Hand-over note: robotic floor sweeper for hire

I visited a rental firm that hires cleaning machines to warehouses, factories and exhibition halls. They want a battery-powered sweeper that cleans dry, level indoor floors by itself. Hirers are short of night staff. Their own people must be able to steer it by hand, walk it once round a route and then leave it to repeat that route. They would take 100 machines a year.

What they asked for:
- At least 2,000 m² swept an hour: grit, dust and packing scraps, also along walls.
- 3 hours on a charge at a working draw of 575 W. The system is to be 24 V, because every depot has 24 V, 20 A chargers.
- Room for 30 kg of grit, about 20 litres, before it is emptied.
- The narrowest openings are 1,100 mm wide, and it must turn round in aisles of 1.8 m.
- It travels in vans with a tail lift: at most 300 kg empty, 1,400 mm long and 1,100 mm high.
- No visible dust behind it, and nothing to clean during a run.
- People walk about while it works, and some halls have open dock edges. It has to satisfy IEC 63327.

Hired machines are treated roughly. They are pushed into racking, leaned on and returned dirty. The hirer's staff must empty the machine and change whatever wears or clogs without tools. The depot must be able to replace a cracked cover or a wheel with hand tools between two hires.

Our side is what any maker of cleaning machines has: an assembly hall, machining, sheet metal work and welding. Outside we have the usual suppliers of castings, forgings, extrusions, rubber, springs, gears, wiring, electronics and surface treatment, and of plastics moulded, formed or printed.

**Design reasoning**

**Working out what the floor asks**

I start with area. At 3 km/h (0.84 m/s), 2,000 m² an hour needs a strip 0.67 m wide before overlap and turns. The 1,100 mm openings cap the width. I choose a 500 mm main brush with a side brush ahead of each end. They are 337 mm across, with centres 588 mm apart, so they sweep 925 mm. That is about 88 mm beyond the covers on each side, which gets the bristles to the wall before the body.

The machine may weigh 250 kg, and 280 kg with grit. Rolling drag at 3% is 280 x 9.81 x 0.03 = 82 N. The main brush adds up to 3.8 Nm / 0.1 m = 38 N, so the drive must push up to 120 N on the level. Its rated 24 Nm give 240 N at the tyre.

**Where the dirt goes, and which wheel drives**

The bucket could sit ahead of the main brush, which is the shortest throw. But the front already holds the side brushes and the steering, and the bucket would have to come out past whatever senses a touch. So the brush throws the dirt up and over its top, back into a bucket that slides out at the rear. About 20 litres fit below the sill of the bucket's mouth.

For driving I compare two powered rear wheels and a castor with one front wheel that both drives and steers. The rear wheels carry most of the weight, so they would grip better. But a 250 W wheel drive is about 270 mm long across the machine. At the rear, within covers 750 mm wide, it would cut about 135 mm from each side of a 480 mm wide bucket. I take the single front wheel and plain rear wheels. The price is grip: I estimate that the front wheel carries only a fifth of the loaded weight, about 550 N. At a friction of 0.6 it can push 330 N. That covers the 120 N on a level floor, and it leaves little for ramps.

With the front wheel turned square, the machine pivots about the middle of its rear axle. The outermost point is then a side brush, 725 mm away, so it turns in a circle of 1.45 m. That sets the steering range, and I allow 92° each way.

**Turning a driven wheel without winding up its cables**

Turning the 70 mm wide tyre on the spot takes about 0.6 x 550 N x 0.0175 m = 6 Nm. A 10 Nm gearmotor through 18 and 52 teeth gives 26 Nm after losses. The wheel's three leads run up a 14 mm bore in the kingpin and simply twist. Two horns on the fork meet a fixed pin before they can wind up.

The kingpin is C45, 25 mm thick, in two sealed bearings. The drive's peak of 60 Nm puts 600 N on the tyre, 239 mm below the lower bearing: 143 Nm / 1,383 mm³ = 104 MPa, about double that at the sharp shoulder, and C45 yields at some 300 MPa. At the rear each wheel carries about 1,100 N, 21 mm outside the shoulder of its 20 mm journal: 23 Nm / 785 mm³ = 29 MPa. A sideways skid adds 66 Nm and makes it 113 MPa, half the yield of S235, but about double that at this sharp shoulder too, which is close to the yield. The shocks of kerbs and tail lifts are still to be worked out.

**Brushes that wear**

An actuator could hold the main brush at a set height, but the height would need resetting as the bristles shorten. I hang the brush on two arms and let it ride on the floor by its weight. The actuator's block runs in a slot in the lever, so it can only lift. The slot lets a worn brush sink about 21 mm. The side brushes work the same way. A 250 W motor drives the main brush by a V-belt outside the chamber, at 580 rpm.

**Keeping the dust in**

A fan draws air up out of the bucket through a 1.6 m² panel filter, and a shaker beats the pleats. A dusty 3-hour run must show that nobody has to clean them meanwhile. The bucket seals against foam 10 mm thick, squeezed to 7. Its rails fall 5° to the rear, so it drops clear of the upper seal within 3 / tan 5° = 34 mm and does not scrub the foam all the way out.

**Stopping for people and dock edges**

The bumper hangs on two arms from a cross bar, so a low knock cannot jam it as it could a slide. It swings 3.5°, which is 24 mm at the lower edge. From full speed that would need 0.84² / (2 x 0.024) = 15 m/s², which no tyre gives. So a laser scanner and nine ultrasonic pairs bring the machine down to 0.15 m/s when something is within 1 m, and the bumper deals with what is left. Its switches trip only partway through its stroke, so a touch near its upper edge leaves less than 10 mm in which to stop. From 0.15 m/s even a clean floor takes 0.15 x 0.1 + 0.15² / (2 x 1.2) = 0.024 m. So the machine slows further, to 0.05 m/s, for what lies within 0.3 m in the path of its covers. From there it stops in 0.05 x 0.1 + 0.05² / (2 x 1.2) = 0.006 m. Two sensors look down at the floor about 390 mm ahead of the drive wheel. Stopping in that distance takes 0.9 m/s², and the tyre can give about 1.2, which leaves some 0.1 s for the sensors and the brake to react. That is no margin, and dust cuts the grip, so this stop is not shown until the rear wheels brake too. Two more look straight down 344 mm behind the rear axle, or nothing would watch for an edge when the machine backs. Braking backward takes load off the drive wheel, so I count on only 0.7 m/s² there. Full speed would need 0.59 m, so the controller holds it to 0.3 m/s backward, which takes 0.3 x 0.1 + 0.3² / (2 x 0.7) = 0.094 m. Nothing senses people behind the machine, though, and at a shallow slant a rear tyre reaches an edge before these two beams do. So it backs only while someone holds the throttle, and when alone it turns on the spot instead. Its tail then swings some 0.15 m outside its flanks, also unwatched, so it needs sensors there before release. A two-channel safety controller reads the bumper, edge sensors, throttle and emergency stop. It cuts the drives and drops the wheel's spring brake without the computer.

**Making 100 a year**

The frame is mostly laser-cut and folded S235, with side plates 6 mm thick. Its decks and chamber walls locate by tenons in round holes, so the frame sets itself up before welding, and it is powder-coated afterwards. A cast frame would need patterns that 100 machines do not justify. Shafts, hubs and pulleys are turned.

Injection moulds for covers of this size make no sense at this volume either. I vacuum-form them in 3.5 mm ABS and trim most of them on a router. Each form then needs draft and must release in one direction, so I split the skin along a waist seam and beside a middle spine into shells, panels, fascias, cowl and lid. A cracked cover is then replaced alone. The bucket is rotomoulded HDPE with 4 mm walls, a hollow shape that takes knocks. Small sensor holders, guards and studs are sintered PA12.

**Power and wiring**

575 W for 3 hours is 72 Ah at 24 V. Two 12 V, 90 Ah lead-acid batteries in series give that at 80% discharge only if emptied slowly, and they suit ordinary 24 V chargers. They weigh 58 kg, which the mass limit allows. Drivers, computer and fuse block stand on a shelf under the lid. Cables rise beside the batteries and end in keyed plugs. The traction leads are 6 mm² for a 30 A peak.

**Assembly and service**

The welded frame takes the lifts and side brush arms first, then bumper, steering and drive wheel, rear wheels, main brush, filter box, batteries, shelf and covers. The traction leads must be threaded through the kingpin before their upper plugs are crimped on, because an 18 mm plug does not pass a 14 mm bore. Replacing those leads is therefore depot work.

The hirer needs no tools for the bucket, filter and brushes. Two latches free the bucket. Two knurled screws free the filter tray. The side brushes twist off. For the main brush, the right panel pulls off, a clipped pin frees the arm, and two knurled screws free the door behind it. The roller must be shifted 8 mm forward to pass the rear tyre.

**Check against the brief**

- Area: met on open floor, missed along walls and in narrow aisles. 0.925 m x 0.84 m/s is 2,800 m² an hour, or about 2,500 with a tenth of overlap. Within 1 m of a wall or rack it creeps at 0.15 m/s, which is only 500 m² an hour. It must slow only for what lies in its path, and tests must show how wide a path keeps people safe. Whether packing scraps pass the front flap, 2 mm above the floor, is open; if they pile up, it must be made to lift.
- Openings and aisles: met, at 925 mm wide for 1,100 mm and a 1.45 m turning circle for 1.8 m.
- Length and height: met, at about 1,250 mm of 1,400 mm and 985 mm of 1,100 mm with the handle turned.
- Mass: 250 kg as drawn, to be weighed again with the larger batteries and the rear brakes, which may add up to 50 kg.
- Grit: met, 30 kg in about 20 litres.
- Supply and charging: met, 24 V with a 20 A socket.
- 575 W and 3 hours: the draw is to be tested, the 3 hours are missed. The traction, brush and fan motors alone are rated at 700 W together. Traction on the level needs only 100 W, but that still makes 550 W before losses and electronics, so the brushes must be lightened if they do not run well below their rating, and a lead-acid battery emptied in 3 hours gives less than its rated 90 Ah. The batteries must hold 72 / 0.8 = 90 Ah when emptied in 3 hours, so they grow heavier and need a larger deck, which must be worked out with the cowl bridge in front of it and the filter box behind it.
- Steering by hand: met, by a handlebar at the rear that turns 30° each way to steer and twists to drive.
- Dust, and repeating a taught route: to be tested.
- Work without tools: met for the bucket, filter and brushes, missed for the main brush's belt and the rubber flaps and skirts round its chamber, which wear too but are changed with tools. The flaps must move inside the chamber like the skirts, all under knurled screws, and a trial must show that a hand reaches these through the main brush's opening. The rental firm must say whether the belt may stay depot work.
- Covers and wheels changed with hand tools: met, as I supply spare covers with their bonded parts in place. One M8 screw holds each rear wheel, and six M6 screws and three plugs the drive wheel with its motor.
- Rough handling: missed. 550 N x 481 mm / 468 mm = 565 N down on the handle, less than many people weigh, lifts the drive wheel, so weight must move forward or a roller catch the tail. Knocks against racking are to be worked out.
- IEC 63327: missed. The weak spot is the lightly loaded drive wheel, which does all the braking. The rear wheels need spring brakes that drop with the drive wheel's and can be released by hand, so that the machine still rolls with flat batteries. Only 46 mm lie between side plate and wheel, and the axle's bracket fills most of them, so brake, hub and bracket must be worked out together. Dusty floors will decide whether even 0.05 m/s is slow enough for the bumper, and all else in the standard is to be tested. The model below has no rear brakes, tail sensors, safeguard against tipping, larger batteries or flaps inside the chamber yet, and its controller still slows for walls beside the path. It must not be released without these changes.

design.py (build123d, millimetres) builds the pieces and their assembly, and ends with product, the parts list, where each made piece names the folder of its shop programs. Its other words: bodies: what moves as one, the first standing still; joins: how the copies of a body hold; joints: a tree, each at 0 in the pose drawn; after: joints that move first; holds_by: the pair that keeps a setting, or hand, or load; flexible: thin and springy; stops: copies that meet at the end of a range; loops: pins that close a linkage; couples: gears, screws, belts and cables; rolls: how it runs on the floor; springs: their two ends; cables: drawn only; order: each copy with the way it comes from, and how far; show: about six seconds of the product at work; comes_out: pulls right out; along: threaded on before the wire is fixed; carries: the load of its use; yearly: how many are made in a year; spec: the ratings, loads, sizes and flows of such a product; drives: what moves each axis; tools: tool points with their payload. Part 1 of 6:

FILE: design.py
"""X to the robot's left, y back from the bumper's nose, z up from the floor.

Frame plates and most covers have the vehicle's datum as their origin; lid, side shells and pieces that are used in several places have their own."""

import functools
import math

from build123d import *


SIDES = (1, -1)

# Covers
WALL = 3.5
GAP = 2
DRAFT = math.tan(math.radians(3))
HALF_WIDTH, BOW_Y, BOW_R = 374, 740, 6200  # the flanks bow in plan about an upright axis
SHELL_FLANK = [(376, 345), (336, 610), (252, 915)]  # x, z where the body is widest
SHOULDER = {  # x: the shell's front and top, as y, z
    90: [(35, 300), (36, 420), (40, 530), (50, 610), (76, 680), (132, 732), (288, 802), (560, 858), (860, 890), (1020, 894)],
    240: [(75, 300), (76, 420), (81, 530), (91, 605), (115, 668), (168, 715), (305, 776), (565, 834), (862, 862), (1020, 864)],
    390: [(141, 300), (142, 420), (146, 530), (154, 595), (174, 650), (220, 691), (330, 741), (575, 801), (864, 826), (1020, 826)],
}
SHELL_REAR, SHELL_EDGE_R, SHELL_CORNER_R = 968, 16, 45
SHELL_IN = 121.5  # the shell's upright inner edge is its flat forming rim, which opens the seam by 2.5
SEAM_Z, SEAM_RISE = 383, 2.5  # the waist seam: its height at the nose and its slope in degrees
SEAM_KINK, SEAM_END = 616, 450  # y where the seam bends up, and its height at the rear
SPINE = [(106, 10), (149, 170), (180, 330), (209, 590), (217, 1000)]  # half width of cowl and lid, as x, y
SPINE_R = 10
LID_SEAM, CROWN_SLOPE, CROWN_R = (303, 844), 18.5, 330  # the crown where cowl and lid meet
COWL_SWEEP, LID_SWEEP = 1150, 2900
COWL_NOSE, COWL_FACE_R, BROW_R, CHIN_Z, RIM_R = 24, 1400, 85, 272, 6
LID_RIM, LID_TILT, LID_DRAFT = (305, 762), 7, 1.5  # a point of the lid's lower rim, the rim's slope, and the draft of its sides
CONSOLE_TOP, CONSOLE_SLOPE = (822, 968), 40  # the slanted plane in which the lid ends
LAMP_FLOOR, SCOOP_FLOOR = 53, 250  # y of the floors of the cowl's two recesses
LAMP_WELL = ([(-52, 454), (52, 454), (54, 595), (-54, 595)], (36, 36, 18, 36))  # floor, and the draft of each side
SCOOP = ([(-42, 747), (42, 747), (68, 880), (-68, 880)], (27, 12, 5, 12))
POCKET_FLOOR = 326
POCKET = ([(535, 258), (600, 261), (592, 370), (492, 366), (492, 305)], (8, 10, 8, 52, 35))
PANEL_RIM, PANEL_DRAFT, PANEL_R, ARCH_R = 312, 1.5, 7, 107
FASCIA_IN, FASCIA_END, FASCIA_DEPTH = 119, 320, 178  # inner edge; rear and lower edge, measured on the seam
FASCIA = [(90, 128), (272, 160), (276, 238), (400, 307)]  # the recessed wall under the indicator, as x, y
BAND = [(100, 38), (232, 73), (343, 120), (359, 350)]  # the indicator band's front and side
CEILING = [(80, 296), (420, 347)]  # underside of the band, as x, z
LENS_WINDOW = [(139, 321), (139, 368), (372, 372), (372, 357)]  # x, z
LENS_END = 228
NOSE_R, BUMPER_TOP, NOTCH_Z, BUMPER_END, BUMPER_LOW, BUMPER_DRAFT = 680, 203, 176, 288, 44, 1
BUMPER_CORNER, BUMPER_TAIL = (347, 96), (353, 330)
NOTCH = [(92, NOTCH_Z), (126, 212)]  # side of the notch for the pod at the nose, as x, z
NOTCH_FLARE = 12
BUMPER_FACET, FACET_SLOPE = ((285, 70), (352, 265)), 10  # outside this line the top falls away to the corner
REAR_FACE, REAR_LOW, REAR_HEM = 1062, 250, 290  # the rear cover's lower edge rises toward the back
REAR_OUTLINE = [(215, 596, 40), (349, 476, 35), (364, 150)]
POD_FACE, POD_BACK, POD_FLARE = 33, 128, 12
POD_FRONT = [(70, 234), (102, 206), (85, 180)]
COWL_EDGE = [(136, 125, 260), (136, 125, 295), (125, 48, 295, 5), (118, 48, 345, 5), (132, 110, 345, 10), (132, 110, 600, 40), (146, 160, 665, 60), (176, 310, 738)]  # its hidden edge
SONAR_PITCH, SONAR_D, SONAR_SCREWS = 43, 20, 24
LAMP_Z, CAMERA_Z = 521, 481
STEP_WINDOW, STEP_WINDOW_D, STEP_DIP, STEP_HEADING = (314, 146), 20, 45, 3  # under the band; the beam lands 390 ahead of the drive wheel and outside the rear tyre

# Axes
STEER_Y, AXLE_Y, WHEEL_R, WHEEL_X, WHEEL_WIDTH = 197, 678, 100, 318, 50
MAIN_Y, MAIN_R, MAIN_LENGTH = 485, 100, 500
SIDE_X, SIDE_Y, SIDE_R = 294, 205, 168.5
SIDE_DIP, SIDE_CANT = 4, 2  # degrees down at the front and at the outside, so that the rear inner tufts lift and let the dirt go
STEER_LOCK = 92
MAIN_PIVOT, SIDE_PIVOT = (340, 185), (385, 245)  # y, z
MAIN_LIFT, MAIN_DROP, SIDE_LIFT, SIDE_DROP = 8, 6, 6, 4  # degrees above and below the first touch of new bristles
MAIN_WORN = 9  # a new roller would reach the hood at MAIN_DROP; the slots let a worn one sink this far, which is 21 mm
MAIN_FLOAT, SIDE_FLOAT, FLOAT_BLOCK = 30, 20, 16  # the lifts only raise the brushes, which otherwise ride on the floor by their weight
BRUSH_MOTOR, MAIN_PIN, SIDE_PIN, ANCHOR_PIN = (470, 305), (335, 378), (350, 378), (565, 378)  # y, z
MAIN_LEVER_X, SIDE_LEVER_X, LEVER_T = -60, -165, 6
REAR_STEP = (294, 1022, 300)  # here a step sensor looks straight down, 344 behind the rear axle
BUMPER_PIVOT, BUMPER_SWING = (148, 445), 3.5  # the bumper hangs on two arms, and its lower edge gives 24
BUMPER_ARM_X, BUMPER_ARM_T, BUMPER_STOP_Y, ARM_NOTCH_Y, PIVOT_PLAY = 186, 8, 248, 90, 1.5
GUIDE_X, GUIDE_Z, GUIDE_FRONT, GUIDE_LEGS = 157, 187, 113, (168, 228)
SWITCH_AT, SWITCH_GAP, SWITCH_LENGTH = (191, 222), 2, 60  # y, z
HEAD_PIVOT, HEAD_LEAN, HEAD_TURN = (1122, 849), 20, 30
THROTTLE_TURN, BRAKE_TURN = 20, 30
LID_HINGE, LID_OPEN = (930, 846), 60

# Frame
FRAME_IN, PLATE_T, FRAME_T, FRAME_FRONT, FRAME_TOP = 266, 6, 5, 250, 680  # the side plates and the steering deck are 6 thick, other decks and lugs 5
FRAME_OUT = FRAME_IN + PLATE_T
STEER_DECK, STEER_DECK_T, DECK_REAR, RIB_X, NOSE_PLATE = 266, 6, 298, 115, 400
BATTERY_DECK, BATTERY_Y, BATTERY = 440, 452, (169, 306, 210)
BATTERY_PLAY = 2
FILTER_DECK, BEAM_Y = 365, (588, 638)
CHAMBER, SKIRT_Z, SKIRT_T = (373, 599), 52, 3
HOOD = [(CHAMBER[1] - 1.45, 316), (524, 234), (426, 224), (CHAMBER[0], 172), (CHAMBER[0], 42)]
DOOR_T, BRUSH_WAY = 3, MAIN_R + 9
SHELF_HALF, SHELF_Y = 302, (632, 940)
TENON, PILOT_D = 10, 7.5  # cross members end in tenons; lugs and stays are pinned through pilot holes, which are then plug-welded
SHELL_STUD_Y, SHELL_STUD_Z, KEYHOLE_DROP = (BOW_Y - 185, BOW_Y + 185), 466, 12
PANEL_STUDS, STUD_HOLE = [(385, 350), (924, 335), (552, 165)], 14  # y, z; the last holds in the brush door
CARRIER_T = 5
CARRIER_Z = NOTCH_Z - WALL - CARRIER_T
POD_WALL, POD_FLOOR, SCANNER_Y, SCANNER_TOP = 131, 228, 60, 306
BEND_R = {2: 2, 3: 3, 4: 4, 5: 5, 6: 8}
EDGE_BREAK = 0.3  # on the cut edges of sheet that a hand meets

# Steering and brush drives
FORK_IN, FORK_T, FORK_TOP, CROWN_T, FORK_SHIM, FORK_EAR = 42, 6, 220, 8, 2, 24
STEER_STOP_X, STEER_STOP_D = 76, 16
MODULE, GEAR_TEETH, PINION_TEETH = 2, 52, 18
PINION_X, MOTOR_BOLTS = MODULE * (GEAR_TEETH + PINION_TEETH) / 2, 48
HOUSING_Z, GEAR_Z, STEER_MOTOR_Z, BRACKET_T, SHIM_T, GUARD_T = 230, 285, 323, 6, 1, 2.5
ARM_IN, ARM_T, HUB_PIN, END_FLOAT = 278, 6, 25, 1
SPINDLE_X, SPINDLE_END, DRIVE_PIN_X = 222, 307, 234
BELT_X, BELT_WIDTH, BELT_DEPTH, GROOVE_DEPTH = 300, 10, 6, 9  # Z-section V-belt
BIG_PULLEY, SMALL_PULLEY, BELT_SLACKEN, BELT_TIGHTEN = 116, 54, 8, 6
GROOVE_ANGLE = {BIG_PULLEY: 38, SMALL_PULLEY: 34}  # ISO 4183, section Z
SIDE_ARM_X, SIDE_ARM_T, SIDE_ARM_Z, SIDE_DISC_Z = 248, 6, 85, 71  # heights over the plane of the bristle tips
STUD_CIRCLE, STUD_LENGTH, BAYONET_TURN = 58, 10, 22

# Dirt path
BUCKET_Y, BUCKET_HALF, BUCKET_LOW, BUCKET_TOP, BUCKET_WALL = (608, REAR_FACE), 240, 45, 345, 4
BUCKET_STEP = (1015, 255)  # leaves room for the hand behind the handle
BUCKET_SIDE = [
    (BUCKET_Y[0], 128, 14), (725, 128, 30), (800, BUCKET_LOW, 30), (980, BUCKET_LOW, 20), (1002, 78, 20), (BUCKET_Y[1], 95, 20),
    (BUCKET_Y[1], BUCKET_STEP[1], 14), (*BUCKET_STEP, 14), (BUCKET_STEP[0], BUCKET_TOP, 12), (BUCKET_Y[0], BUCKET_TOP, 12),
]  # fmt: skip
BUCKET_NOTCH_X, BUCKET_WINDOW_END = 150, 935
RAIL_Z, RAIL_SLOPE, RAIL_SPAN, RUNNER_SPAN, RUNNER_T, RUNNER_X = 308, 5, (25, 425), (60, 360), 22, 261  # the rails fall to the rear, so the bucket leaves its top seal within 35
PULL_D, PULL_WALL, PULL_BEND, PULL_Z, PULL_START, PULL_SCREWS = 16, 2, 32, 322, 890, (905, 975)  # the bucket's handle
APRON_Z, APRON_WIDTH, GUSSET_XS, BUCKET_GUIDE_Z = 108, 47, (-135, 0, 135), (66, 116)
MOUTH, FILTER_WINDOW = (-212, 212, 190, 305), (-195, 195, 692, 970)
FILTER, FILTER_Z, PLEATS = (-215, 215, 672, 990), (360, 420), 56
FOAM, FOAM_GAP, FILTER_FOAM, FILTER_GAP = 10, 7, 6, 4  # free and fitted, so each is squeezed by about a third
FILTER_FRAME_T, FILTER_FRAME, FILTER_OPENING = 4, (-242, 242, 645, 1044), (-218, 218, 669, 998)
FILTER_HOOK_Y, FILTER_SCREW_Y, FILTER_SCREW_X, MOUNT_X, MOUNT_H = 653, 1032, 150, 235, 15
FILTER_FRAME_Z = FILTER_Z[0] - FILTER_GAP - FILTER_FRAME_T
BOX_HALF, BOX_Y, BOX_TOP = 250, (662, 1000), 660
CLAMP_Y, BLOWER, OUTLET_Z = (730, 890), (80, 760), 530
LATCH_X, LATCH_Z, LATCH_T, LATCH_SPRING = 205, 382, 4, 0.7

# Post and console
POST_HALF, POST_T, POST_FRONT, POST_BACK, POST_BOTTOM, POST_STEP = 80, 3, 968, 1195, 410, 606
POST_SEAM, POST_LAP = 646, 10
POST_SCREW_X, DOOR_Z, HATCH = 55, (455, 806), (1095, 1152, 658, 720)
HEAD_HALF, HEAD_BASE, BAR = 70, 10, (-7, 88)
HEAD_SIDE = [(-56, HEAD_BASE), (-54, 107), (24, 134), (56, HEAD_BASE)]
BUSH_FLANGE, STOP_SCREW_R, POST_WEB, POST_WEB_T, SENSOR_EARS = 1.5, 34, -27, 4, 32
SENSOR_ROTOR_D, SENSOR_GAP, THROTTLE_ROTOR_D, THROTTLE_RIB_R, THROTTLE_GAP = 28, 1, 37, 21.5, 0.5  # the rotors ride on their shafts and run clear of their housings
BAR_D, BAR_HALF, GRIP_LENGTH = 25, 198, 72
CONTROLS = {  # bought boxes on the shelf: middle, and size
    "Navigation computer": ((-140, 705), (180, 120, 55)), "Wheel driver": ((160, 695), (130, 100, 40)), "Brush driver": ((160, 815), (130, 100, 40)),
    "Auxiliary driver": ((15, 830), (90, 110, 30)), "Contactor": ((25, 675), (45, 55, 60)), "Main fuse": ((25, 742), (80, 30, 30)), "Converter": ((-110, 925), (80, 45, 25)),
    "Safety controller": ((125, 912), (110, 60, 40)),
}  # fmt: skip
PORTS = {  # the rows of sockets on each box, front row first and a third one between them; a capital marks a power socket
    "Navigation computer": ("scanner, camera", "board, supply, screen"),
    "Wheel driver": ("Plus, Minus, Steering, Wheel plus, Wheel minus", "Plus out, Minus out, bus, Charge, stop"),
    "Brush driver": ("Plus, Minus, bus, left, Main", "Auxiliary, Blower, bus out, right, stop"),
    "Auxiliary driver": ("side, main, shaker, bus", "minus, board, Supply"),
    "Contactor": ("Out", "In, coil"), "Main fuse": ("Out, key, Charge, In",), "Converter": ("key, minus, board, computer",),
    "Safety controller": ("coil, right step, right bumper, brush stop, wheel stop, left bumper, left step", "board, key, button, charge, throttle, brake", "right rear, left rear"),
}  # fmt: skip
PLUGS = {False: (6, 7, 10, 14, 5), True: (12, 9, 18, 20, 9)}  # signal and power: the socket and its height, the plug and its length, the cable's way
WHEEL_LEAD, BRAKE_LEAD, LEAD_PITCH = 5, 4, 4.7  # the wheel motor's two leads of 6 mm2 lie on either side of its brake and encoder lead
CHARGE_LEAD, BLOWER_LEAD, AUXILIARY_LEAD, SHAKER_LEAD = 5, 5, 7, 4  # one core of 6 mm2; two each of 0.75, 1.5 and 0.34 mm2
WHEEL_SOCKET_X, WHEEL_SOCKET_TURN, BRAKE_SOCKET_X = -72, 22, -90  # on either side of the drive's top screw, and near the fork so that they swing clear of the pressed bumper
KINGPIN_BORE, KINGPIN_LANES = 14, {-1: (2.8, -2.7), 0: (-2, 0), 1: (2.8, 2.7)}  # x, y of the three leads in it
BOARD_SOCKETS = {  # x, y on the board
    **{name: (16 * k - 48, -38) for k, name in enumerate(("computer", "drivers", "cowl sonars", "right sonars", "left sonars", "right pocket", "left pocket"))},
    **{name: (16 * k - 16, 38) for k, name in enumerate(("bucket", "angle", "keypad", "safety", "supply"))},
    **{name: (-58, 14 * k - 21) for k, name in enumerate(("headlight", "right indicator", "left indicator", "speaker"))},
}  # fmt: skip
BOARD_AT, BOARD_SIZE, BOARD_T, BOARD_HOLES, BOARD_LIFT = (-145, 835), (130, 90), 1.6, (120, 80), 7


# ---------------------------------------------------------------- sketch helpers


def sheet_of(axis, level=0):
    """The sketch plane square to an axis. Its coordinates are y, z for "x"; x, z for "y"; x, y for "z"."""
    return {"x": Plane.YZ.offset(level), "y": Plane.XZ.offset(-level), "z": Plane.XY.offset(level)}[axis] if isinstance(axis, str) else axis.offset(level)


def path(points, closed=True):
    """Edges through (u, v) corners. (u, v, r) is rounded; (u, v, "arc") lies on an arc between its neighbours."""
    spots, count, runs = [Vector(p[0], p[1]) for p in points], len(points), []
    for i, (point, here) in enumerate(zip(points, spots)):
        kind = point[2] if len(point) > 2 else 0
        if kind == "arc":
            runs.append((spots[i - 1], here, spots[(i + 1) % count]))
        elif kind:
            back, on = (spots[i - 1] - here).normalized(), (spots[(i + 1) % count] - here).normalized()
            half = math.acos(back.dot(on)) / 2
            runs.append((here + back * kind / math.tan(half), here + (back + on).normalized() * (kind / math.sin(half) - kind), here + on * kind / math.tan(half)))
        else:
            runs.append((here,))
    edges = []
    for i, run in enumerate(runs):
        if len(run) == 3:
            edges.append(Edge.make_three_point_arc(*run))
        after = runs[(i + 1) % count][0]
        if (closed or i < count - 1) and (after - run[-1]).length > 1e-5:
            edges.append(Edge.make_line(run[-1], after))
    return edges


def sketch(axis, level, points):
    """A face on that plane, looking along the axis."""
    flat = Face(Wire(path(points)))
    return sheet_of(axis, level) * (flat if (flat.normal_at().Z > 0) != (axis == "y") else -flat)


def disc(axis, level, u, v, d):
    flat = Face(Wire.make_circle(d / 2, Plane((u, v, 0))))
    return sheet_of(axis, level) * (-flat if axis == "y" else flat)


def oblong(u0, u1, v0, v1, r=0):
    return [(u0, v0, r), (u1, v0, r), (u1, v1, r), (u0, v1, r)]


def slot(a, b, width):
    """The outline of a slot between two centres."""
    way = (Vector(b) - Vector(a)).normalized() * width / 2
    side = Vector(-way.Y, way.X)
    spots = (Vector(a) + side, Vector(a) - way, Vector(a) - side, Vector(b) - side, Vector(b) + way, Vector(b) + side)
    return [(p.X, p.Y, "arc" if k % 3 == 1 else 0) for k, p in enumerate(spots)]


def both_halves(points):
    """An outline that is symmetric about u = 0, from its half on the plus side."""
    return [*points, *[(-p[0], *p[1:]) for p in points[::-1] if p[0]]]


def flipped(points):
    return [(-p[0], *p[1:]) for p in points]


def inset(points, by):
    """The polygon moved in, by one size or by one for each side; rounded corners stay concentric."""
    spots, count = [Vector(p[0], p[1]) for p in points], len(points)
    turn = math.copysign(1, sum(a.cross(b).Z for a, b in zip(spots, spots[1:] + spots[:1])))
    by, moved = by if isinstance(by, list) else [by] * count, []
    for i, point in enumerate(points):
        a, b = (spots[i] - spots[i - 1]).normalized(), (spots[(i + 1) % count] - spots[i]).normalized()
        spot = spots[i] + (b * by[i - 1] - a * by[i]) * (turn / a.cross(b).Z)
        moved.append((spot.X, spot.Y, point[2] - by[i] * turn * math.copysign(1, a.cross(b).Z) if len(point) > 2 and point[2] else 0))
    return moved


def arc_inset(points, by):
    """Three points of an arc, moved toward its centre, as outline points."""
    centre = Edge.make_three_point_arc(*points).arc_center
    moved = [Vector(p) + (centre - Vector(p)).normalized() * by for p in points]
    return [(p.X, p.Y, "arc" if k == 1 else 0) for k, p in enumerate(moved)]


def polar(radius, degrees, centre=(0, 0)):
    return centre[0] + radius * math.cos(math.radians(degrees)), centre[1] + radius * math.sin(math.radians(degrees))


def sector(inner, outer, start, end):
    """The outline of a piece of a ring, between two angles."""
    middle = (start + end) / 2
    return [polar(outer, start), (*polar(outer, middle), "arc"), polar(outer, end), polar(inner, end), (*polar(inner, middle), "arc"), polar(inner, start)]


def block(x0, x1, y0, y1, z0, z1):
    return Solid.make_box(x1 - x0, y1 - y0, z1 - z0, Plane((x0, y0, z0)))


def half_space(point, normal):
    """All that lies on the side to which the normal points."""
    return at(*point, normal) * block(-1500, 1500, -1500, 1500, 0, 1500)


def prism(axis, start, end, points):
    face = sketch(axis, start, points)
    return Solid.extrude(face, face.normal_at() * (end - start))


WAYS = {"+x": ((1, 0, 0), (0, 1, 0)), "-x": ((-1, 0, 0), (0, 1, 0)), "+y": ((0, 1, 0), (1, 0, 0)), "-y": ((0, -1, 0), (1, 0, 0)), "+z": ((0, 0, 1), (1, 0, 0)), "-z": ((0, 0, -1), (1, 0, 0))}


def at(x, y, z, way="+z"):
    """A place whose z axis points that way."""
    if isinstance(way, str):
        return Plane((x, y, z), x_dir=WAYS[way][1], z_dir=WAYS[way][0]).location
    way = Vector(way).normalized()
    across = Vector(0, 0, 1).cross(way) if abs(way.Z) < 0.9999 else Vector(0, 1, 0).cross(way)
    return Plane((x, y, z), x_dir=across, z_dir=way).location


def mirrored(place):
    """The same place on the right side."""
    flip = lambda v: Vector(-v.X, v.Y, v.Z)
    return Plane(flip(place.position), x_dir=-flip(place.x_axis.direction), z_dir=flip(place.z_axis.direction)).location


def pairs(*places):
    return [*places, *map(mirrored, places)]


def bores(places, d, top, bottom):
    """Cylinders on the z axes of the places, between two levels."""
    return [place * Solid.make_cylinder(d / 2, top - bottom, Plane((0, 0, bottom))) for place in places]


def edges_in(part, x=(-2000, 2000), y=(-2000, 2000), z=(-2000, 2000)):
    """The edges that lie wholly within those limits."""
    inside = lambda p: all(low - 0.01 <= v <= high + 0.01 for v, (low, high) in zip(p, (x, y, z)))
    return [edge for edge in part.edges() if all(inside(edge @ t) for t in (0, 0.5, 1))]


def ring_of(place, count, circle, start=0):
    """Places evenly spaced on a circle about another's z axis."""
    return [place * Pos(*polar(circle / 2, start + k * 360 / count)) for k in range(count)]


def grid_of(place, across, along):
    return [place * Pos(u * across / 2, v * along / 2) for u in SIDES for v in SIDES]


def on_outline(edges, near, z, lean=0):
    """The place on an upright wall that is nearest to a point outside it; the wall leans in by so many degrees."""
    outside = Vector(*near, edges[0].position_at(0).Z)
    spot = min((edge.distance_to_with_closest_points(outside)[:2] for edge in edges), key=lambda found: found[0])[1]
    return at(spot.X, spot.Y, z, (outside - spot).normalized() + Vector(0, 0, math.tan(math.radians(lean))))


def swung(point, pivot, degrees):
    return polar(math.dist(point, pivot), math.degrees(math.atan2(point[1] - pivot[1], point[0] - pivot[0])) + degrees, pivot)


def tangents(a, ra, b, rb):
    """The outline round two circles."""
    way = math.degrees(math.atan2(b[1] - a[1], b[0] - a[0]))
    half = math.degrees(math.acos((ra - rb) / math.dist(a, b)))
    return [polar(ra, way + half, a), (*polar(ra, way + 180, a), "arc"), polar(ra, way - half, a), polar(rb, way - half, b), (*polar(rb, way, b), "arc"), polar(rb, way + half, b)]


# ---------------------------------------------------------------- folded sheet and turned work


def folded(axis, start, end, points, t):
    """Sheet between two levels, bent along a line of corners; its thickness lies to the left of that line."""
    spots, near, far = [Vector(p) for p in points], [], []
    ways = [(b - a).normalized() for a, b in zip(spots, spots[1:])]
    for spot, a, b in zip(spots, [ways[0], *ways], [*ways, ways[-1]]):
        turn, other = a.cross(b).Z, spot + Vector(-a.Y - b.Y, a.X + b.X) * (t / (1 + a.dot(b)))
        near.append((spot.X, spot.Y, 0 if abs(turn) < 1e-9 else BEND_R[t] + t * (turn > 0)))
        far.append((other.X, other.Y, 0 if abs(turn) < 1e-9 else BEND_R[t] + t * (turn < 0)))
    return prism(axis, start, end, near + far[::-1])


def tab(place, plate_z, t, width, past, reach=22, play=0.0):
    """A tab from a level plate to the inside of a cover, square to the screw at that place."""
    normal = place.z_axis.direction
    spot, out = place.position - normal * (WALL + play), Vector(normal.X, normal.Y).normalized()
    up = Vector(-normal.Z, normal.dot(out))
    level = plate_z if spot.Z > plate_z else plate_z + t
    corner = Vector(0, spot.Z) + up * ((level - spot.Z) / up.Y)
    line = [corner - Vector(reach, 0), corner, Vector(0, spot.Z) + up * math.copysign(past, spot.Z - plate_z)]
    return folded(Plane((spot.X, spot.Y, 0), x_dir=out, z_dir=out.cross(Vector(0, 0, 1))), -width / 2, width / 2, line if spot.Z > plate_z else line[::-1], t)


def lathe_outline(outside, inside=(), chamfer=0.5):
    """The half section, as r, z, of steps (diameter, from, to); each outside corner is chamfered."""
    bore = [(d / 2, z) for d, low, high in inside for z in (low, high)] or [(0, outside[0][1]), (0, outside[-1][2])]
    spots, outline = [Vector(p) for p in [(d / 2, z) for d, low, high in outside for z in (low, high)] + bore[::-1]], []
    for before, here, after in zip(spots[-1:] + spots, spots, spots[1:] + spots[:1]):
        sharp = here.X > 0 and (here - before).cross(after - here).Z > 0
        outline += [here + (other - here).normalized() * chamfer for other in (before, after)] if sharp else [here]
    return [(p.X, p.Y) for p in outline]


def half_section(outside, inside=(), chamfer=0.5):
    return sketch("y", 0, lathe_outline(outside, inside, chamfer))


def tube(outer, bore, low, high):
    return Solid.revolve(sketch("y", 0, oblong(bore / 2, outer / 2, low, high)), 360, Axis.Z)


# ---------------------------------------------------------------- the skin: each form is the outside, or with a wall the room inside


def seam_z(y):
    return SEAM_Z + y * math.tan(math.radians(SEAM_RISE))


def flank(profile, wall):
    """All that lies inside a flank."""
    axis, curve = Axis((HALF_WIDTH - BOW_R, BOW_Y, 0), (0, 0, 1)), arc_inset(profile, wall)
    return Solid.revolve(sketch("y", BOW_Y, [*curve, (60, curve[2][1]), (60, curve[0][1])]).rotate(axis, -8), 12, axis)


@functools.cache
def shoulder(wall=0.0):
    """All that lies behind and under the shell's front and top."""
    xs, middle = list(SHOULDER), SHOULDER[240]
    run = [sum(map(math.dist, middle[:k], middle[1 : k + 1])) for k in range(len(middle))]
    with BuildPart() as form:
        sections = []
        for i, x in enumerate(xs):
            near, far = xs[max(i - 1, 0)], xs[min(i + 1, len(xs) - 1)]
            curve, points = Edge.make_spline([Vector(p) for p in SHOULDER[x]], parameters=run), []
            for p, a, b in zip(SHOULDER[x], SHOULDER[near], SHOULDER[far]):
                way = curve.tangent_at(Vector(p))
                inward = Vector(way.Y, -way.X)
                points.append(Vector(p) + inward * wall * math.hypot(1, (Vector(b) - Vector(a)).dot(inward) / (far - near)))
            corner = Vector(1030, 280)
            rim = [Edge.make_spline(points, parameters=run), Edge.make_line(points[-1], corner), Edge.make_line(corner, points[0])]
            sections.append(Plane.YZ.offset(x) * Face(Wire(rim)))
        loft(sections)
    return form.part


@functools.cache
def shell_form(wall=0.0):
    with BuildPart() as form:
        add(shoulder(wall))
        add(block(100, 385, 0, 1100, 300, 950), mode=Mode.INTERSECT)
        add(half_space((HALF_WIDTH, SHELL_REAR - DRAFT * 100 - wall, 0), (DRAFT, 1, 0)), mode=Mode.SUBTRACT)
        add(half_space((HALF_WIDTH, 0, 372), (DRAFT, 0, -1)), mode=Mode.SUBTRACT)
        fillet(edges_in(form, y=(900, 1000), z=(800, 950)), SHELL_CORNER_R - wall)
        add(flank(SHELL_FLANK, wall), mode=Mode.INTERSECT)
        fillet([e for e in edges_in(form, x=(200, 400)) if (e @ 0.5).Z > 380], SHELL_EDGE_R - wall)
    return form.part


def spine(out=0.0):
    """The plan of cowl and lid on the left side, grown by that much: one arc in front and one behind."""
    return [*arc_inset(SPINE[:3], -out), *arc_inset(SPINE[2:], -out)[1:]]


def dome(sweep, wall):
    """All that lies under the crown: an arc swept along an arc."""
    centre = polar(sweep, CROWN_SLOPE - 90, LID_SEAM)
    axis, radius, hub = Axis((0, *centre), (1, 0, 0)), CROWN_R - wall, centre[1] + sweep - CROWN_R
    edge = polar(radius, 35, (0, hub))
    start, angle, depth = (10, 75, 400) if sweep == COWL_SWEEP else (3, 18, 100)
    section = sketch("y", centre[0], both_halves([(0, hub + radius, "arc"), edge, (edge[0], hub - depth)]))
    return Solid.revolve(section.rotate(axis, start), angle, axis)


def well(axis, level, depth, shape, corner, wall, root=0):
    """A recess with a flat floor at that level and drafted sides; with a wall, the hump that it makes inside its cover."""
    (floor, drafts), way = shape, math.copysign(1, depth)
    rings = [sketch(axis, level + way * h, inset(floor, [-h * math.tan(math.radians(a)) - wall / math.cos(math.radians(a)) for a in drafts])) for h in (-wall, abs(depth))]
    with BuildPart() as form:
        loft(rings, ruled=True)
        fillet(form.edges().group_by(Axis((0, 0, 0), WAYS["+" + axis][0]))[1], corner + wall)
        if root:
            fillet(form.faces().sort_by(Axis((0, 0, 0), WAYS["+" + axis][0]))[0 if way > 0 else -1].edges(), root + wall)
    return form.part


def rim_of(form, cutter):
    """The edges where a recess meets the outside."""
    skin = cutter.shell()
    faces = [face for face in form.faces() if skin.distance_to(face.edges().sort_by(SortBy.LENGTH)[-1] @ 0.5) < 0.01 and all(skin.distance_to(v) < 0.01 for v in face.vertices())]
    edges = [edge for face in faces for edge in face.edges()]
    return [edge for edge in edges if sum(edge.is_same(other) for other in edges) == 1]


@functools.cache
def cowl_form(wall=0.0):
    side = arc_inset(SPINE[:3], wall)
    with BuildPart() as form:
        extrude(sketch("z", 200, both_halves(side)), 700)
        add(Solid.make_cylinder(COWL_FACE_R - wall, 900, Plane((0, COWL_NOSE + COWL_FACE_R, 100), x_dir=(0, 1, 0), z_dir=(0, 0, 1))), mode=Mode.INTERSECT)
        add(block(-300, 300, 0, 400, 620, 950) - dome(COWL_SWEEP, wall), mode=Mode.SUBTRACT)
        fillet(edges_in(form, y=(0, 40), z=(640, 800)), BROW_R - wall)
        fillet([e for e in form.edges() if abs((e @ 0.5).X) > 90 and (e @ 0.5).Z > 201 and (e @ 0.5).Y < 320], SPINE_R - wall)
        chin = inset([(-20, CHIN_Z + 40), (48, CHIN_Z + 3, 10), (400, CHIN_Z - 4), (400, 950), (-20, 950)], wall)
        add(prism("x", -300, 300, chin), mode=Mode.INTERSECT)
        fillet([e for e in edges_in(form, z=(200, 295)) if (e @ 0.5).Y < 320 and not (e.length > 150 and 35 < (e @ 0.5).Y < 60)], RIM_R - 1 - wall)
        for level, depth, shape, corner in ((LAMP_FLOOR, -40, LAMP_WELL, 18), (SCOOP_FLOOR, -240, SCOOP, 18)):
            cutter = well("y", level, depth, shape, corner, wall)
            add(cutter, mode=Mode.SUBTRACT)
            fillet(rim_of(form, cutter), RIM_R - wall)
    return form.part


LID_PLANE = Plane((0, *LID_RIM), x_dir=(1, 0, 0), z_dir=(0, *polar(1, 90 + LID_TILT)))


LID_END = Plane((0, *CONSOLE_TOP), x_dir=(-1, 0, 0), z_dir=(0, *polar(1, 90 - CONSOLE_SLOPE)))


@functools.cache
def lid_form(wall=0.0):
    side = arc_inset([(172.5, -35), (210, 290), (218, 720)], wall)
    with BuildPart() as form:
        extrude(sketch(LID_PLANE, -25, both_halves(side)), 200, taper=LID_DRAFT)
        add(dome(LID_SWEEP, wall), mode=Mode.INTERSECT)
        add(half_space(LID_END.origin - LID_END.z_dir * wall, LID_END.z_dir), mode=Mode.SUBTRACT)
        above = [e for e in form.edges() if LID_PLANE.to_local_coords(e @ 0.5).Z > -24 and (e @ 0.5).Y > 400]
        fillet(above, SPINE_R - wall)
    return form.part


SEAM_PLANE = Plane((0, 0, SEAM_Z), x_dir=(1, 0, 0), z_dir=(0, *polar(1, 90 + SEAM_RISE)))


def band_plan(by):
    """The plan of the indicator band, moved in by that much."""
    front, side = arc_inset(BAND[:3], by), inset([*BAND[2:], (100, 350)], [by, 0, 0])
    circle = Edge.make_three_point_arc(*[p[:2] for p in front])
    longer = polar(circle.radius, -58, tuple(circle.arc_center))
    face = sketch("z", 0, [front[0], front[1], longer, (longer[0], 350), (100, 350)]) & sketch("z", 0, [(2 * side[0][0] - side[1][0], 2 * side[0][1] - side[1][1]), side[1], (50, 350), (50, -100)])
    face = face.face()
    return face.fillet_2d(SHELL_EDGE_R - by, [face.vertices().sort_by_distance(BAND[2])[0]])


@functools.cache
def fascia_form(wall=0.0):
    recess = inset([(90, 0), (400, 0), FASCIA[3], FASCIA[2], (*FASCIA[1], 8), FASCIA[0]], -wall)
    ceiling = inset([(80, 100), (420, 100), *CEILING[::-1]], -wall)
    with BuildPart() as cutter:
        extrude(sketch("z", 150, recess), 250)
        add(prism("y", -20, 350, ceiling), mode=Mode.INTERSECT)
        fillet(edges_in(cutter, x=(270, 420), y=(235, 320), z=(310, 360)), 25 + wall)
    with BuildPart() as form:
        extrude(Pos(0, 0, 190) * band_plan(wall), 230, dir=(0, 0, 1))
        add(cutter.part, mode=Mode.SUBTRACT)
        fillet([e for e in rim_of(form, cutter.part) if (e @ 0.5).X > 101 and (e @ 0.5).Z > 191], RIM_R - 1 - wall)
    return form.part


def bumper_plan(z, wall=0.0):
    """The bumper's outline at a height."""
    by = wall + (z - BUMPER_LOW) * math.tan(math.radians(BUMPER_DRAFT))
    nose = arc_inset([polar(NOSE_R, angle, (0, NOSE_R)) for angle in (235, 270, 305)], by)
    slope = (BUMPER_TAIL[0] - BUMPER_CORNER[0]) / (BUMPER_TAIL[1] - BUMPER_CORNER[1])
    sides = both_halves([(BUMPER_TAIL[0] + 3 - by - slope * 350, BUMPER_TAIL[1] - 350), (BUMPER_TAIL[0] + 3 - by, BUMPER_TAIL[1])])
    face = (sketch("z", z, [*nose, (nose[2][0], 400), (nose[0][0], 400)]) & sketch("z", z, sides)).face()
    return face.fillet_2d(25 - by, face.vertices().filter_by(lambda v: v.Y < 200))


@functools.cache
def bumper_form(wall=0.0):
    with BuildPart() as notch:
        section = lambda y: sketch("y", y, inset(both_halves([(x + y * math.tan(math.radians(NOTCH_FLARE)), z) for x, z in NOTCH]), -wall))
        loft([section(-20), section(350)], ruled=True)
    with BuildPart() as form:
        extrude(bumper_plan(0, wall), BUMPER_TOP - wall, dir=(0, 0, 1), taper=BUMPER_DRAFT)
        add(notch.part, mode=Mode.SUBTRACT)
        (x0, y0), (x1, y1) = BUMPER_FACET
        facet = at(x0, y0, BUMPER_TOP, Vector(y1 - y0, x0 - x1).normalized() * math.tan(math.radians(FACET_SLOPE)) + Vector(0, 0, 1)) * Pos(0, 0, -wall)
        add([half_space(place.position, place.z_axis.direction) for place in pairs(facet)], mode=Mode.SUBTRACT)
        fillet([e for e in edges_in(form, z=(NOTCH_Z - 5, 300)) if (e @ 0.5).Y < 300 and not (e.length > 250 and (e @ 0.5).Z < NOTCH_Z + 1)], RIM_R + 1 - wall)
    return form.part


PANEL = [
    (324, seam_z(324), 13), (335, 100, 30), (360, 42, 15), (AXLE_Y - ARCH_R, 42, 13), (AXLE_Y - ARCH_R, WHEEL_R + ARCH_R, 98), (AXLE_Y + ARCH_R, WHEEL_R + ARCH_R, 98),
    (AXLE_Y + ARCH_R, 60, 13), (884, 68, 13), (888, 220, 20), (SHELL_REAR, 230, 13), (SHELL_REAR, SEAM_END, 13), (SEAM_KINK, seam_z(SEAM_KINK), 200),
]  # fmt: skip


@functools.cache
def panel_form(wall=0.0):
    with BuildPart() as form:
        extrude(sketch("x", PANEL_RIM - 10, inset(PANEL, wall + GAP - 0.5)), 80, taper=PANEL_DRAFT)
        add(Solid.make_cylinder(BOW_R - 1 - wall, 500, Plane((HALF_WIDTH - BOW_R, BOW_Y, 0), x_dir=(0, 1, 0), z_dir=(0, 0, 1))), mode=Mode.INTERSECT)
        fillet(edges_in(form, x=(340, 400)), PANEL_R - wall)
        cutter = well("x", POCKET_FLOOR, 55, POCKET, 16, wall)
        add(cutter, mode=Mode.SUBTRACT)
        fillet(rim_of(form, cutter), RIM_R - wall)
    return form.part


@functools.cache
def rear_form(wall=0.0):
    with BuildPart() as form:
        extrude(sketch("y", SHELL_REAR - 15, inset(both_halves(REAR_OUTLINE), wall - 5)), REAR_FACE - wall - SHELL_REAR + 15, taper=3)
        fillet([e for e in edges_in(form, y=(1000, 1100)) if (e @ 0.5).Z > 200], 22 - wall)
    return form.part


RAIL_PLANE = Pos(0, BUCKET_Y[0], RAIL_Z) * Rot(-RAIL_SLOPE, 0, 0)  # on the rails' running faces; y runs down them


@functools.cache
def bucket_form(wall=0.0):
    with BuildPart() as form:
        extrude(sketch("x", wall - BUCKET_HALF, inset(BUCKET_SIDE, wall)), 2 * (BUCKET_HALF - wall))
        fillet([e for e in form.edges() if e.length < 2 * (BUCKET_HALF - wall) - 1], 9 - wall)
        for x in (-130, 0, 130):  # stiffening beads in the floor
            bead = [(x - 36, BUCKET_LOW - 20), (x + 36, BUCKET_LOW - 20), (x + 10, BUCKET_LOW + 8, 8), (x - 10, BUCKET_LOW + 8, 8)]
            extrude(sketch("y", 760, inset(bead, -wall)), 280, mode=Mode.SUBTRACT)
        for side in SIDES:
            runner = RAIL_PLANE * well("x", side * RUNNER_X, -side * 28, (oblong(*RUNNER_SPAN, 0, RUNNER_T), (0, 40, 0, 40)), 8, -wall, 5)
            add(runner)
            fillet(rim_of(form, runner), 4 + wall)
            notch = well("y", BUCKET_Y[1] - 22, 40, (oblong(side * BUCKET_NOTCH_X - 25, side * BUCKET_NOTCH_X + 25, 40, 135), (10,) * 4), 10, wall, 6)
            scallop = well("x", side * (BUCKET_HALF - 35), side * 45, (oblong(835, 915, 0, 105), (0, 30, 30, 30)), 14, wall, 8)
            for recess in (notch, scallop):
                add(recess, mode=Mode.SUBTRACT)
                fillet(rim_of(form, recess), 6 - wall)
    return form.part


def pod_form(wall=0.0):
    def section(y):
        flare = (y - POD_FACE) * math.tan(math.radians(POD_FLARE))
        return sketch("y", y, inset(both_halves(POD_FRONT), [wall - flare, wall - flare, -wall, wall - flare, wall - flare, wall]))

    with BuildPart() as form:
        loft([section(POD_FACE + wall), section(POD_BACK + wall)], ruled=True)
        extrude(sketch("y", 0, inset(both_halves([(29, 227), (53, 241)]), -wall)), 200, mode=Mode.SUBTRACT)
        if not wall:
            fillet([e for e in form.edges() if (e @ 0.5).Y < POD_BACK - 1 and (e @ 0.5).Z > 181], 2.5)
    return form.part


# ---------------------------------------------------------------- places and screws


def on_shoulder(start, way):
    spot, normal = shoulder().find_intersection_points(Axis(start, way))[0]
    return at(*spot, normal)


def on_bumper(near, z):
    return on_outline(bumper_plan(z).edges(), near, z, BUMPER_DRAFT)


def on_panel_flange(side, y):
    """A screw's place on the flange along that side of the panel's outline."""
    x, lean = PANEL_RIM + 16, math.tan(math.radians(PANEL_DRAFT))
    outline = inset(PANEL, GAP - 0.5 + (x - PANEL_RIM + 10) * lean)
    a, b = Vector(outline[side][:2]), Vector(outline[(side + 1) % len(outline)][:2])
    way = (b - a).normalized()
    return at(x, y, a.Y + (y - a.X) * way.Y / way.X, (lean, way.Y, -way.X))


def on_pod(y):
    """The middle of the pod's upper slant at that depth, 17 under its top."""
    (x0, z0), (x1, z1), flare = *POD_FRONT[:2], math.tan(math.radians(POD_FLARE))
    out = Vector(z0 - z1, 0, x1 - x0).normalized()
    return at(x0 + (x1 - x0) * 17 / (z0 - z1) + (y - POD_FACE) * flare / out.X, y, z0 - 17, out - Vector(0, flare, 0))


def on_head(a, b, height):
    """A place on the head's front or rear face, between two corners of its side."""
    way = (Vector(HEAD_SIDE[b]) - Vector(HEAD_SIDE[a])).normalized()
    return at(52, HEAD_SIDE[a][0] + (height - HEAD_SIDE[a][1]) * way.X / way.Y, height, (0, -way.Y, way.X))


STEER = Pos(0, STEER_Y, 0)
MAIN_AXIS = at(0, MAIN_Y, MAIN_R, "+x")
MOTOR_FACE = at(ARM_IN, *BRUSH_MOTOR, "+x")
SIDE_HEIGHT = SIDE_R * math.sin(math.radians(math.hypot(SIDE_DIP, SIDE_CANT)))
SIDE_DIPPED = Pos(SIDE_X, SIDE_Y, SIDE_HEIGHT) * Rot(SIDE_DIP, 0, 0)
SIDE_AXES = pairs(SIDE_DIPPED * Rot(0, SIDE_CANT, 0))
BRUSH_STUDS = [place for axis in SIDE_AXES for place in ring_of(axis * at(0, 0, SIDE_DISC_Z - STUD_LENGTH, "-z"), 3, STUD_CIRCLE, 90)]
SIDE_MOTORS = [axis * Pos(0, 0, SIDE_ARM_Z + SIDE_ARM_T) for axis in SIDE_AXES]
STEER_MOTOR = at(PINION_X, STEER_Y, STEER_MOTOR_Z)
SHAKER = at(0, CLAMP_Y[1], FILTER_Z[1] + 32)
HEAD = Plane((0, *HEAD_PIVOT), x_dir=(1, 0, 0), z_dir=(0, *polar(1, 90 - HEAD_LEAN))).location
CONSOLE_NORMAL = Vector(0, *polar(1, 90 - CONSOLE_SLOPE))
CONSOLE_KNEE = (POST_FRONT, CONSOLE_TOP[1] - (POST_FRONT - CONSOLE_TOP[0]) * math.tan(math.radians(CONSOLE_SLOPE)) - 6)
CONSOLE = Plane((0, *CONSOLE_KNEE), x_dir=(-1, 0, 0), z_dir=CONSOLE_NORMAL).location  # y runs up the slope
SCREEN, STOP_BUTTON, KEY_SWITCH = CONSOLE * Pos(0, 85), CONSOLE * Pos(135, 50), CONSOLE * Pos(122, 100)
CHARGE_SOCKET = at(-POST_HALF, 1125, 690, "-x")
LEDGE_SLOPE = (CEILING[1][1] - CEILING[0][1]) / (CEILING[1][0] - CEILING[0][0])
STEP_HOLDERS = pairs(Plane((*STEP_WINDOW, CEILING[0][1] + (STEP_WINDOW[0] - CEILING[0][0]) * LEDGE_SLOPE), x_dir=(1, 0, LEDGE_SLOPE), z_dir=(-LEDGE_SLOPE, 0, 1)).location * Rot(0, 0, STEP_HEADING))
STEP_LENS, STEP_DEPTH = 13, 20
STEP_SEAT = at(0, 0, WALL / 2, (0, *polar(1, 180 + STEP_DIP))) * Rot(0, 0, 180) * Pos(0, -STEP_LENS, -16)
STEP_SENSORS = [holder * STEP_SEAT for holder in STEP_HOLDERS] + pairs(at(*REAR_STEP, "-z") * Rot(0, 0, -90))  # two in front, two behind
BUMPER_SWITCHES = pairs(at(BUMPER_ARM_X - SWITCH_GAP, *SWITCH_AT, "+x"))
BUCKET_SENSOR = at(-215, CHAMBER[1], 343, "+y")
CABLE_CLIPS = pairs(at(SIDE_ARM_X + SIDE_ARM_T, 305, 235, "+x"))
RISER_TIES, NOSE_TIES = pairs(at(FRAME_IN, 374, 655, "-x")), pairs(at(196, 266, FRAME_TOP, "-z"))
HINGES = [at(side * 180, POST_FRONT - 2, 815, "+y") for side in SIDES]
SPEAKER = at(0, 1108, POST_BOTTOM)
LATCHES = [at(side * LATCH_X, REAR_FACE, LATCH_Z, "+y") for side in SIDES]
FILTER_MOUNTS = pairs(*[at(MOUNT_X, y, FILTER_DECK) for y in CLAMP_Y])
FILTER_HOOKS = [at(x, FILTER_HOOK_Y, FILTER_FRAME_Z, "-z") for x in (-FILTER_SCREW_X, 0, FILTER_SCREW_X)]
THROTTLE, THROTTLE_SCREWS = HEAD * at(HEAD_HALF - 3, *BAR, "+x"), [polar(29, angle) for angle in (180, 235)]
BOARD = at(*BOARD_AT, FRAME_TOP + BOARD_LIFT)

FASCIA_WALL = path(FASCIA, closed=False)
SONARS = {  # each pair's place on the outside of what carries it, and the thickness of that
    "cowl": ([at(0, SCOOP_FLOOR - 3, 791, "-y"), at(0, LAMP_FLOOR - 3, 565, "-y")], WALL + 3),
    "pod": ([at(0, POD_FACE, 204, "-y")], WALL),
    "fascia": (pairs(on_outline(FASCIA_WALL, (162, 120), 241), on_outline(FASCIA_WALL, (290, 202), 260) * Rot(0, 0, 90)), WALL),
    "pocket": (pairs(at(POCKET_FLOOR, 565, 312, "+x") * Rot(0, 0, 90)), WALL),
}


def sonar_heads(*names):
    return [place * Pos(side * SONAR_PITCH / 2) for name in names for place in SONARS[name][0] for side in SIDES]


def sonar_screws(name):
    return [place * Pos(0, side * SONAR_SCREWS / 2) for place in SONARS[name][0] for side in SIDES]


SKIRT_HOLES = (412, 566)  # clear of the brush arms over their whole swing
BUTTON, CAP, LOCKING, KNURLED, FLANGED = "ISO7380", "ISO4762", "patch", "DIN653", "flanged"
FIXINGS = {  # standard, thread, length, and where each head bears
    "rear wheel": (LOCKING, 8, 16, pairs(at(WHEEL_X + 46, AXLE_Y, WHEEL_R, "+x"))),
    "kingpin housing": (CAP, 8, 16, ring_of(STEER * Pos(0, 0, STEER_DECK + STEER_DECK_T), 4, 88, 45)),

    "fork": (CAP, 6, 16, ring_of(at(0, STEER_Y, FORK_TOP - CROWN_T, "-z"), 4, 54, 45)),
    "wheel drive": (CAP, 6, 16, [*ring_of(at(FORK_IN + FORK_T + FORK_SHIM + 6, STEER_Y, WHEEL_R, "+x"), 3, 118, 90), *ring_of(at(-FORK_IN - FORK_T - 6, STEER_Y, WHEEL_R, "-x"), 3, 118, 270)]),
    "lead guard": (BUTTON, 4, 8, [at(-34, STEER_Y + side * 15, FORK_TOP - CROWN_T - 2, "-z") for side in SIDES]),
    "steering motor": (CAP, 5, 12, grid_of(STEER_MOTOR * Pos(0, 0, 6), MOTOR_BOLTS, MOTOR_BOLTS)),
    "steering bracket": (CAP, 6, 12, [at(RIB_X + FRAME_T, STEER_Y + side * 22, 295, "+x") for side in SIDES]),
    "gear guard": (BUTTON, 4, 8, [at(PINION_X, STEER_Y + side * 27, STEER_MOTOR_Z - BRACKET_T - GUARD_T, "-z") for side in SIDES]),
    "brush motor": (BUTTON, 6, 16, ring_of(MOTOR_FACE * Pos(0, 0, ARM_T), 4, 70, 45)),
    "brush bearing": (BUTTON, 5, 10, pairs(*ring_of(MAIN_AXIS * Pos(0, 0, ARM_IN + ARM_T + 5), 3, 54, 90))),
    "spindle": (LOCKING, 6, 12, pairs(MAIN_AXIS * Pos(0, 0, SPINDLE_END + 1.6))),
    "side motor": (BUTTON, 5, 12, [p for axis in SIDE_AXES for p in ring_of(axis * at(0, 0, SIDE_ARM_Z, "-z"), 3, 48, 90)]),
    "cable clip": (BUTTON, 4, 8, [place * Pos(0, 0, 1.5) for place in CABLE_CLIPS]),
    "guide front": (BUTTON, 6, 12, pairs(at(GUIDE_X, GUIDE_FRONT - CARRIER_T, GUIDE_Z, "-y"))),
    "guide rear": (BUTTON, 6, 16, pairs(at(GUIDE_X, GUIDE_LEGS[0] + 3 + 6, GUIDE_Z, "+y"))),
    "step sensor": (CAP, 3, 25, [p * at(side * 10, 0, -STEP_DEPTH, "-z") for p in STEP_SENSORS for side in SIDES]),
    "riser tie": (BUTTON, 3, 8, [p * Pos(0, 10, 3) for p in RISER_TIES]),
    "nose tie": (BUTTON, 3, 8, [p * Pos(0, 10, 3) for p in NOSE_TIES]),
    "bucket sensor": (BUTTON, 3, 8, [BUCKET_SENSOR * Pos(side * 10, 0, 2) for side in SIDES]),
    "bumper wall": (FLANGED, 5, 10, pairs(on_bumper((127, -10), 78), on_bumper((370, 191), 184), on_bumper((370, 266), 100))),
    "bumper notch": (FLANGED, 5, 10, pairs(at(72, 27, NOTCH_Z))),
    "battery strap": (BUTTON, 5, 8, pairs(at(190, BATTERY_Y, BATTERY_DECK + 3))),
    "front flap": (BUTTON, 5, 16, [at(x, CHAMBER[0] + 2, SKIRT_Z, "+y") for x in range(-220, 221, 110)]),
    "rear flap": (BUTTON, 5, 16, [at(x, CHAMBER[1], SKIRT_Z, "-y") for x in range(-220, 221, 110)]),
    "left skirt": (BUTTON, 5, 16, [at(FRAME_OUT, y, SKIRT_Z - 4, "+x") for y in SKIRT_HOLES]),
    "right skirt": (BUTTON, 5, 12, [at(-FRAME_OUT - DOOR_T, y, SKIRT_Z - 4, "-x") for y in SKIRT_HOLES]),
    "brush door": (KNURLED, 6, 10, [at(-FRAME_OUT - DOOR_T, y, z, "-x") for y, z in ((425, 210), (612, 200))]),
    "filter box": (BUTTON, 5, 8, [at(x, y, FILTER_DECK + 2) for x in (-180, -60, 60, 180) for y in (BOX_Y[0] - 13, BOX_Y[1] + 13)]),
    "filter clamp": (BUTTON, 5, 8, [place * Pos(0, 0, MOUNT_H + 2) for place in FILTER_MOUNTS]),
    "filter hook": (BUTTON, 5, 16, [place * Pos(0, 0, 1) for place in FILTER_HOOKS]),
    "filter frame": (KNURLED, 5, 16, pairs(at(FILTER_SCREW_X, FILTER_SCREW_Y, FILTER_FRAME_Z, "-z"))),
    "bucket handle": (BUTTON, 6, 30, pairs(*[at(BUCKET_HALF + PULL_D, y, PULL_Z, "+x") for y in PULL_SCREWS])),
    "latch": (LOCKING, 8, 20, [place * Pos(0, 0, LATCH_T + LATCH_SPRING) for place in LATCHES]),
    "shaker": (CAP, 4, 40, grid_of(SHAKER * Pos(0, 0, 4), 46, 46)),
    "blower": (BUTTON, 5, 10, ring_of(at(*BLOWER, BOX_TOP), 4, 110, 45)),
    "shelf": (FLANGED, 5, 10, pairs(*[at(SHELF_HALF - 10, y, FRAME_TOP) for y in (660, 910)])),
    "controls": (BUTTON, 4, 8, [at(x + side * (size[0] / 2 + 6), y, FRAME_TOP + 3) for (x, y), size in CONTROLS.values() for side in SIDES]),
    "board": (BUTTON, 3, 8, grid_of(BOARD * Pos(0, 0, BOARD_T), *BOARD_HOLES)),
    "console": (BUTTON, 5, 8, pairs(at(190, POST_FRONT, 715, "+y"))),
    "hinge": (BUTTON, 5, 8, [p * Pos(side * 10, 0, 2) for p in HINGES for side in SIDES]),
    "screen": (BUTTON, 3, 8, grid_of(SCREEN * Pos(0, 0, 4), 180, 96)),
    "rear cover": (FLANGED, 5, 10, pairs(at(235, REAR_FACE, 462, "+y"))),
    "post top": (BUTTON, 6, 16, pairs(*[at(POST_SCREW_X, POST_FRONT + POST_T, z, "+y") for z in (700, 735)])),
    "post foot": (BUTTON, 6, 16, pairs(at(POST_SCREW_X, REAR_FACE + POST_T, 500, "+y"))),
    "post door": (BUTTON, 4, 8, pairs(*[at(POST_SCREW_X, POST_BACK + 2, z, "+y") for z in DOOR_Z])),
    "hatch": (BUTTON, 4, 8, [at(POST_HALF + 2, y, z, "+x") for y, z in ((HATCH[0] + 7, HATCH[3] - 7), (HATCH[1] - 7, HATCH[2] + 7))]),
    "head stop": (CAP, 6, 8, [HEAD * at(0, STOP_SCREW_R, BUSH_FLANGE, "-z")]),
    "angle sensor": (CAP, 4, 40, [HEAD * at(side * SENSOR_EARS, 0, POST_WEB - 35, "-z") for side in SIDES]),
    "head": (BUTTON, 5, 10, ring_of(HEAD * Pos(0, 0, HEAD_BASE + 3), 3, 52, 270)),
    "head cover": (BUTTON, 4, 8, [HEAD * place for place in pairs(on_head(0, 1, 27), on_head(2, 3, 27))]),
    "throttle": (BUTTON, 4, 8, [THROTTLE * Pos(*spot, 3) for spot in THROTTLE_SCREWS]),
    "speaker": (BUTTON, 4, 8, pairs(SPEAKER * at(52, 0, 0, "-z"))),
    **{f"sonar {name}": (BUTTON, 3, 10 if thickness == WALL else 12, sonar_screws(name)) for name, (_, thickness) in SONARS.items()},
    "top plate": (BUTTON, 3, 12, pairs(SONARS["cowl"][0][0] * Pos(43, 0))),
    "headlight": (BUTTON, 3, 12, pairs(at(33, LAMP_FLOOR - 3, 492, "-y"))),
    "pod": (BUTTON, 3, 8, pairs(on_pod(58), on_pod(102))),
    "pod bracket": (BUTTON, 5, 8, pairs(at(45, POD_WALL, 294, "-y"))),
    "scanner": (BUTTON, 3, 8, pairs(at(18, SCANNER_Y, SCANNER_TOP + 2))),
    "cowl low": (FLANGED, 5, 10, pairs(on_outline(path(spine(), closed=False), (150, 84), 422))),
    "cowl high": (FLANGED, 5, 10, pairs(on_outline(path(spine(), closed=False), (190, 266), 742))),
    "shell front": (FLANGED, 5, 10, pairs(on_shoulder((150, -100, 420), (0, 1, 0)))),
    "shell top": (FLANGED, 5, 10, pairs(on_shoulder((243, 905, 1000), (0, 0, -1)))),
    "fascia side": (FLANGED, 5, 10, pairs(on_outline(path(BAND[2:], closed=False), (380, 298), 232))),
    "fascia front": (FLANGED, 5, 10, pairs(on_outline(FASCIA_WALL, (232, 130), 296))),
    "panel": (FLANGED, 5, 10, [on_panel_flange(11, 400), on_panel_flange(10, 800), on_panel_flange(2, 392), on_panel_flange(2, 545)]),  # the left one only
}
CLEARANCE, COVER_HOLE = {3: 3.4, 4: 4.5, 5: 5.5, 6: 6.6, 8: 9}, 7  # under a flanged head the hole takes up the weldment's error
CLINCH = {3: (4.2, 6.3, 1.5), 4: (5.4, 7.9, 2), 6: (8.7, 11, 4), 8: (10.5, 12.7, 5.5)}  # self-clinching nuts: shank, body, height
CLINCHED = {  # screws whose sheet is thinner than their diameter: how far under the head the nut sits
    "shaker": 36, "screen": 6, "post top": POST_T + 2 + FRAME_T, "post foot": POST_T + WALL + FRAME_T, "post door": 2 + POST_T, "hatch": 2 + POST_T, "head cover": 5, "pod": WALL + 2,
    "latch": LATCH_SPRING + LATCH_T + WALL + FRAME_T,
}  # fmt: skip


def heads(*names):
    return [place for name in names for place in FIXINGS[name][3]]


def screw_holes(*names, tapped=False, origin=Location(), deeper=3):
    """The holes that these screws need, in the coordinates of a piece that stands at origin."""
    holes = []
    for name in names:
        standard, d, length, places = FIXINGS[name]
        size = (CLINCH[d][0] if name in CLINCHED else d) if tapped else COVER_HOLE if standard == FLANGED else CLEARANCE[d]
        holes += bores([origin.inverse() * place for place in places], size, 0.5, -length - deeper)
    return holes


def cut_holes(clear=(), tapped=(), origin=Location()):
    """Drills the piece that is being built; a tapped hole in thin sheet is the seat of a clinch nut."""
    add([*screw_holes(*clear, origin=origin), *screw_holes(*tapped, tapped=True, origin=origin)], mode=Mode.SUBTRACT)


# ---------------------------------------------------------------- welded frame, but for the axle and its brackets

BUSH_SEAT, HUB_D, SHAFT_D, AXLE_D, WAY_D = 23, 32, 20, 30, 28
PIVOT_SEAT, PIVOT_BAR_D, ACCESS_D = 12, 20, 16
HUB_START = FRAME_OUT + BUSH_FLANGE + END_FLOAT
RISER_SLOT = ((228, 350), (228, 400), 36)
DECK_WAY, RIB_WAY, PLATE_WAY, POST_WAY = (160, 275), (250, 351), (535, 405), (722, 36)  # cable holes; that of the post as height and diameter
LID_RESTS, LID_BUFFER_X = [LID_PLANE.location * Pos(0, 14) * Rot(0, 0, turn) for turn in (0, 180)], 178
TENONS = {  # each cross member's thickness, and the middles of its tenons as y, z and slope
    "steering deck": (STEER_DECK_T, [(y, STEER_DECK + STEER_DECK_T / 2, 0) for y in (266, 288)]),
    "battery deck": (FRAME_T, [(y, BATTERY_DECK - FRAME_T / 2, 0) for y in (330, 580)]),
    "filter deck": (FRAME_T, [(y, FILTER_DECK - FRAME_T / 2, 0) for y in (680, 1000)]),
    "throw wall": (2, [(CHAMBER[1] + 1, z, 90) for z in (150, 330)]),
    "brush hood": (2, [(*polar(1, slope + 90, ((a[0] + b[0]) / 2, (a[1] + b[1]) / 2)), slope) for a, b in (HOOD[:2], HOOD[2:4]) for slope in [math.degrees(math.atan2(b[1] - a[1], b[0] - a[0]))]]),
}
RIB_TENONS = (180, 280)
RAIL_SECTION, RAIL_PILOTS = {"w": 30, "h": 20, "wall": 3}, (35, RAIL_SPAN[1] - RAIL_SPAN[0] - 35)
RAIL_MIDDLE = RAIL_SECTION["w"] / 2 - RAIL_SECTION["wall"]
RAILS = [RAIL_PLANE * Plane((side * FRAME_IN, RAIL_SPAN[0], RAIL_MIDDLE), x_dir=(0, 0, -side), z_dir=(0, 1, 0)).location for side in SIDES]
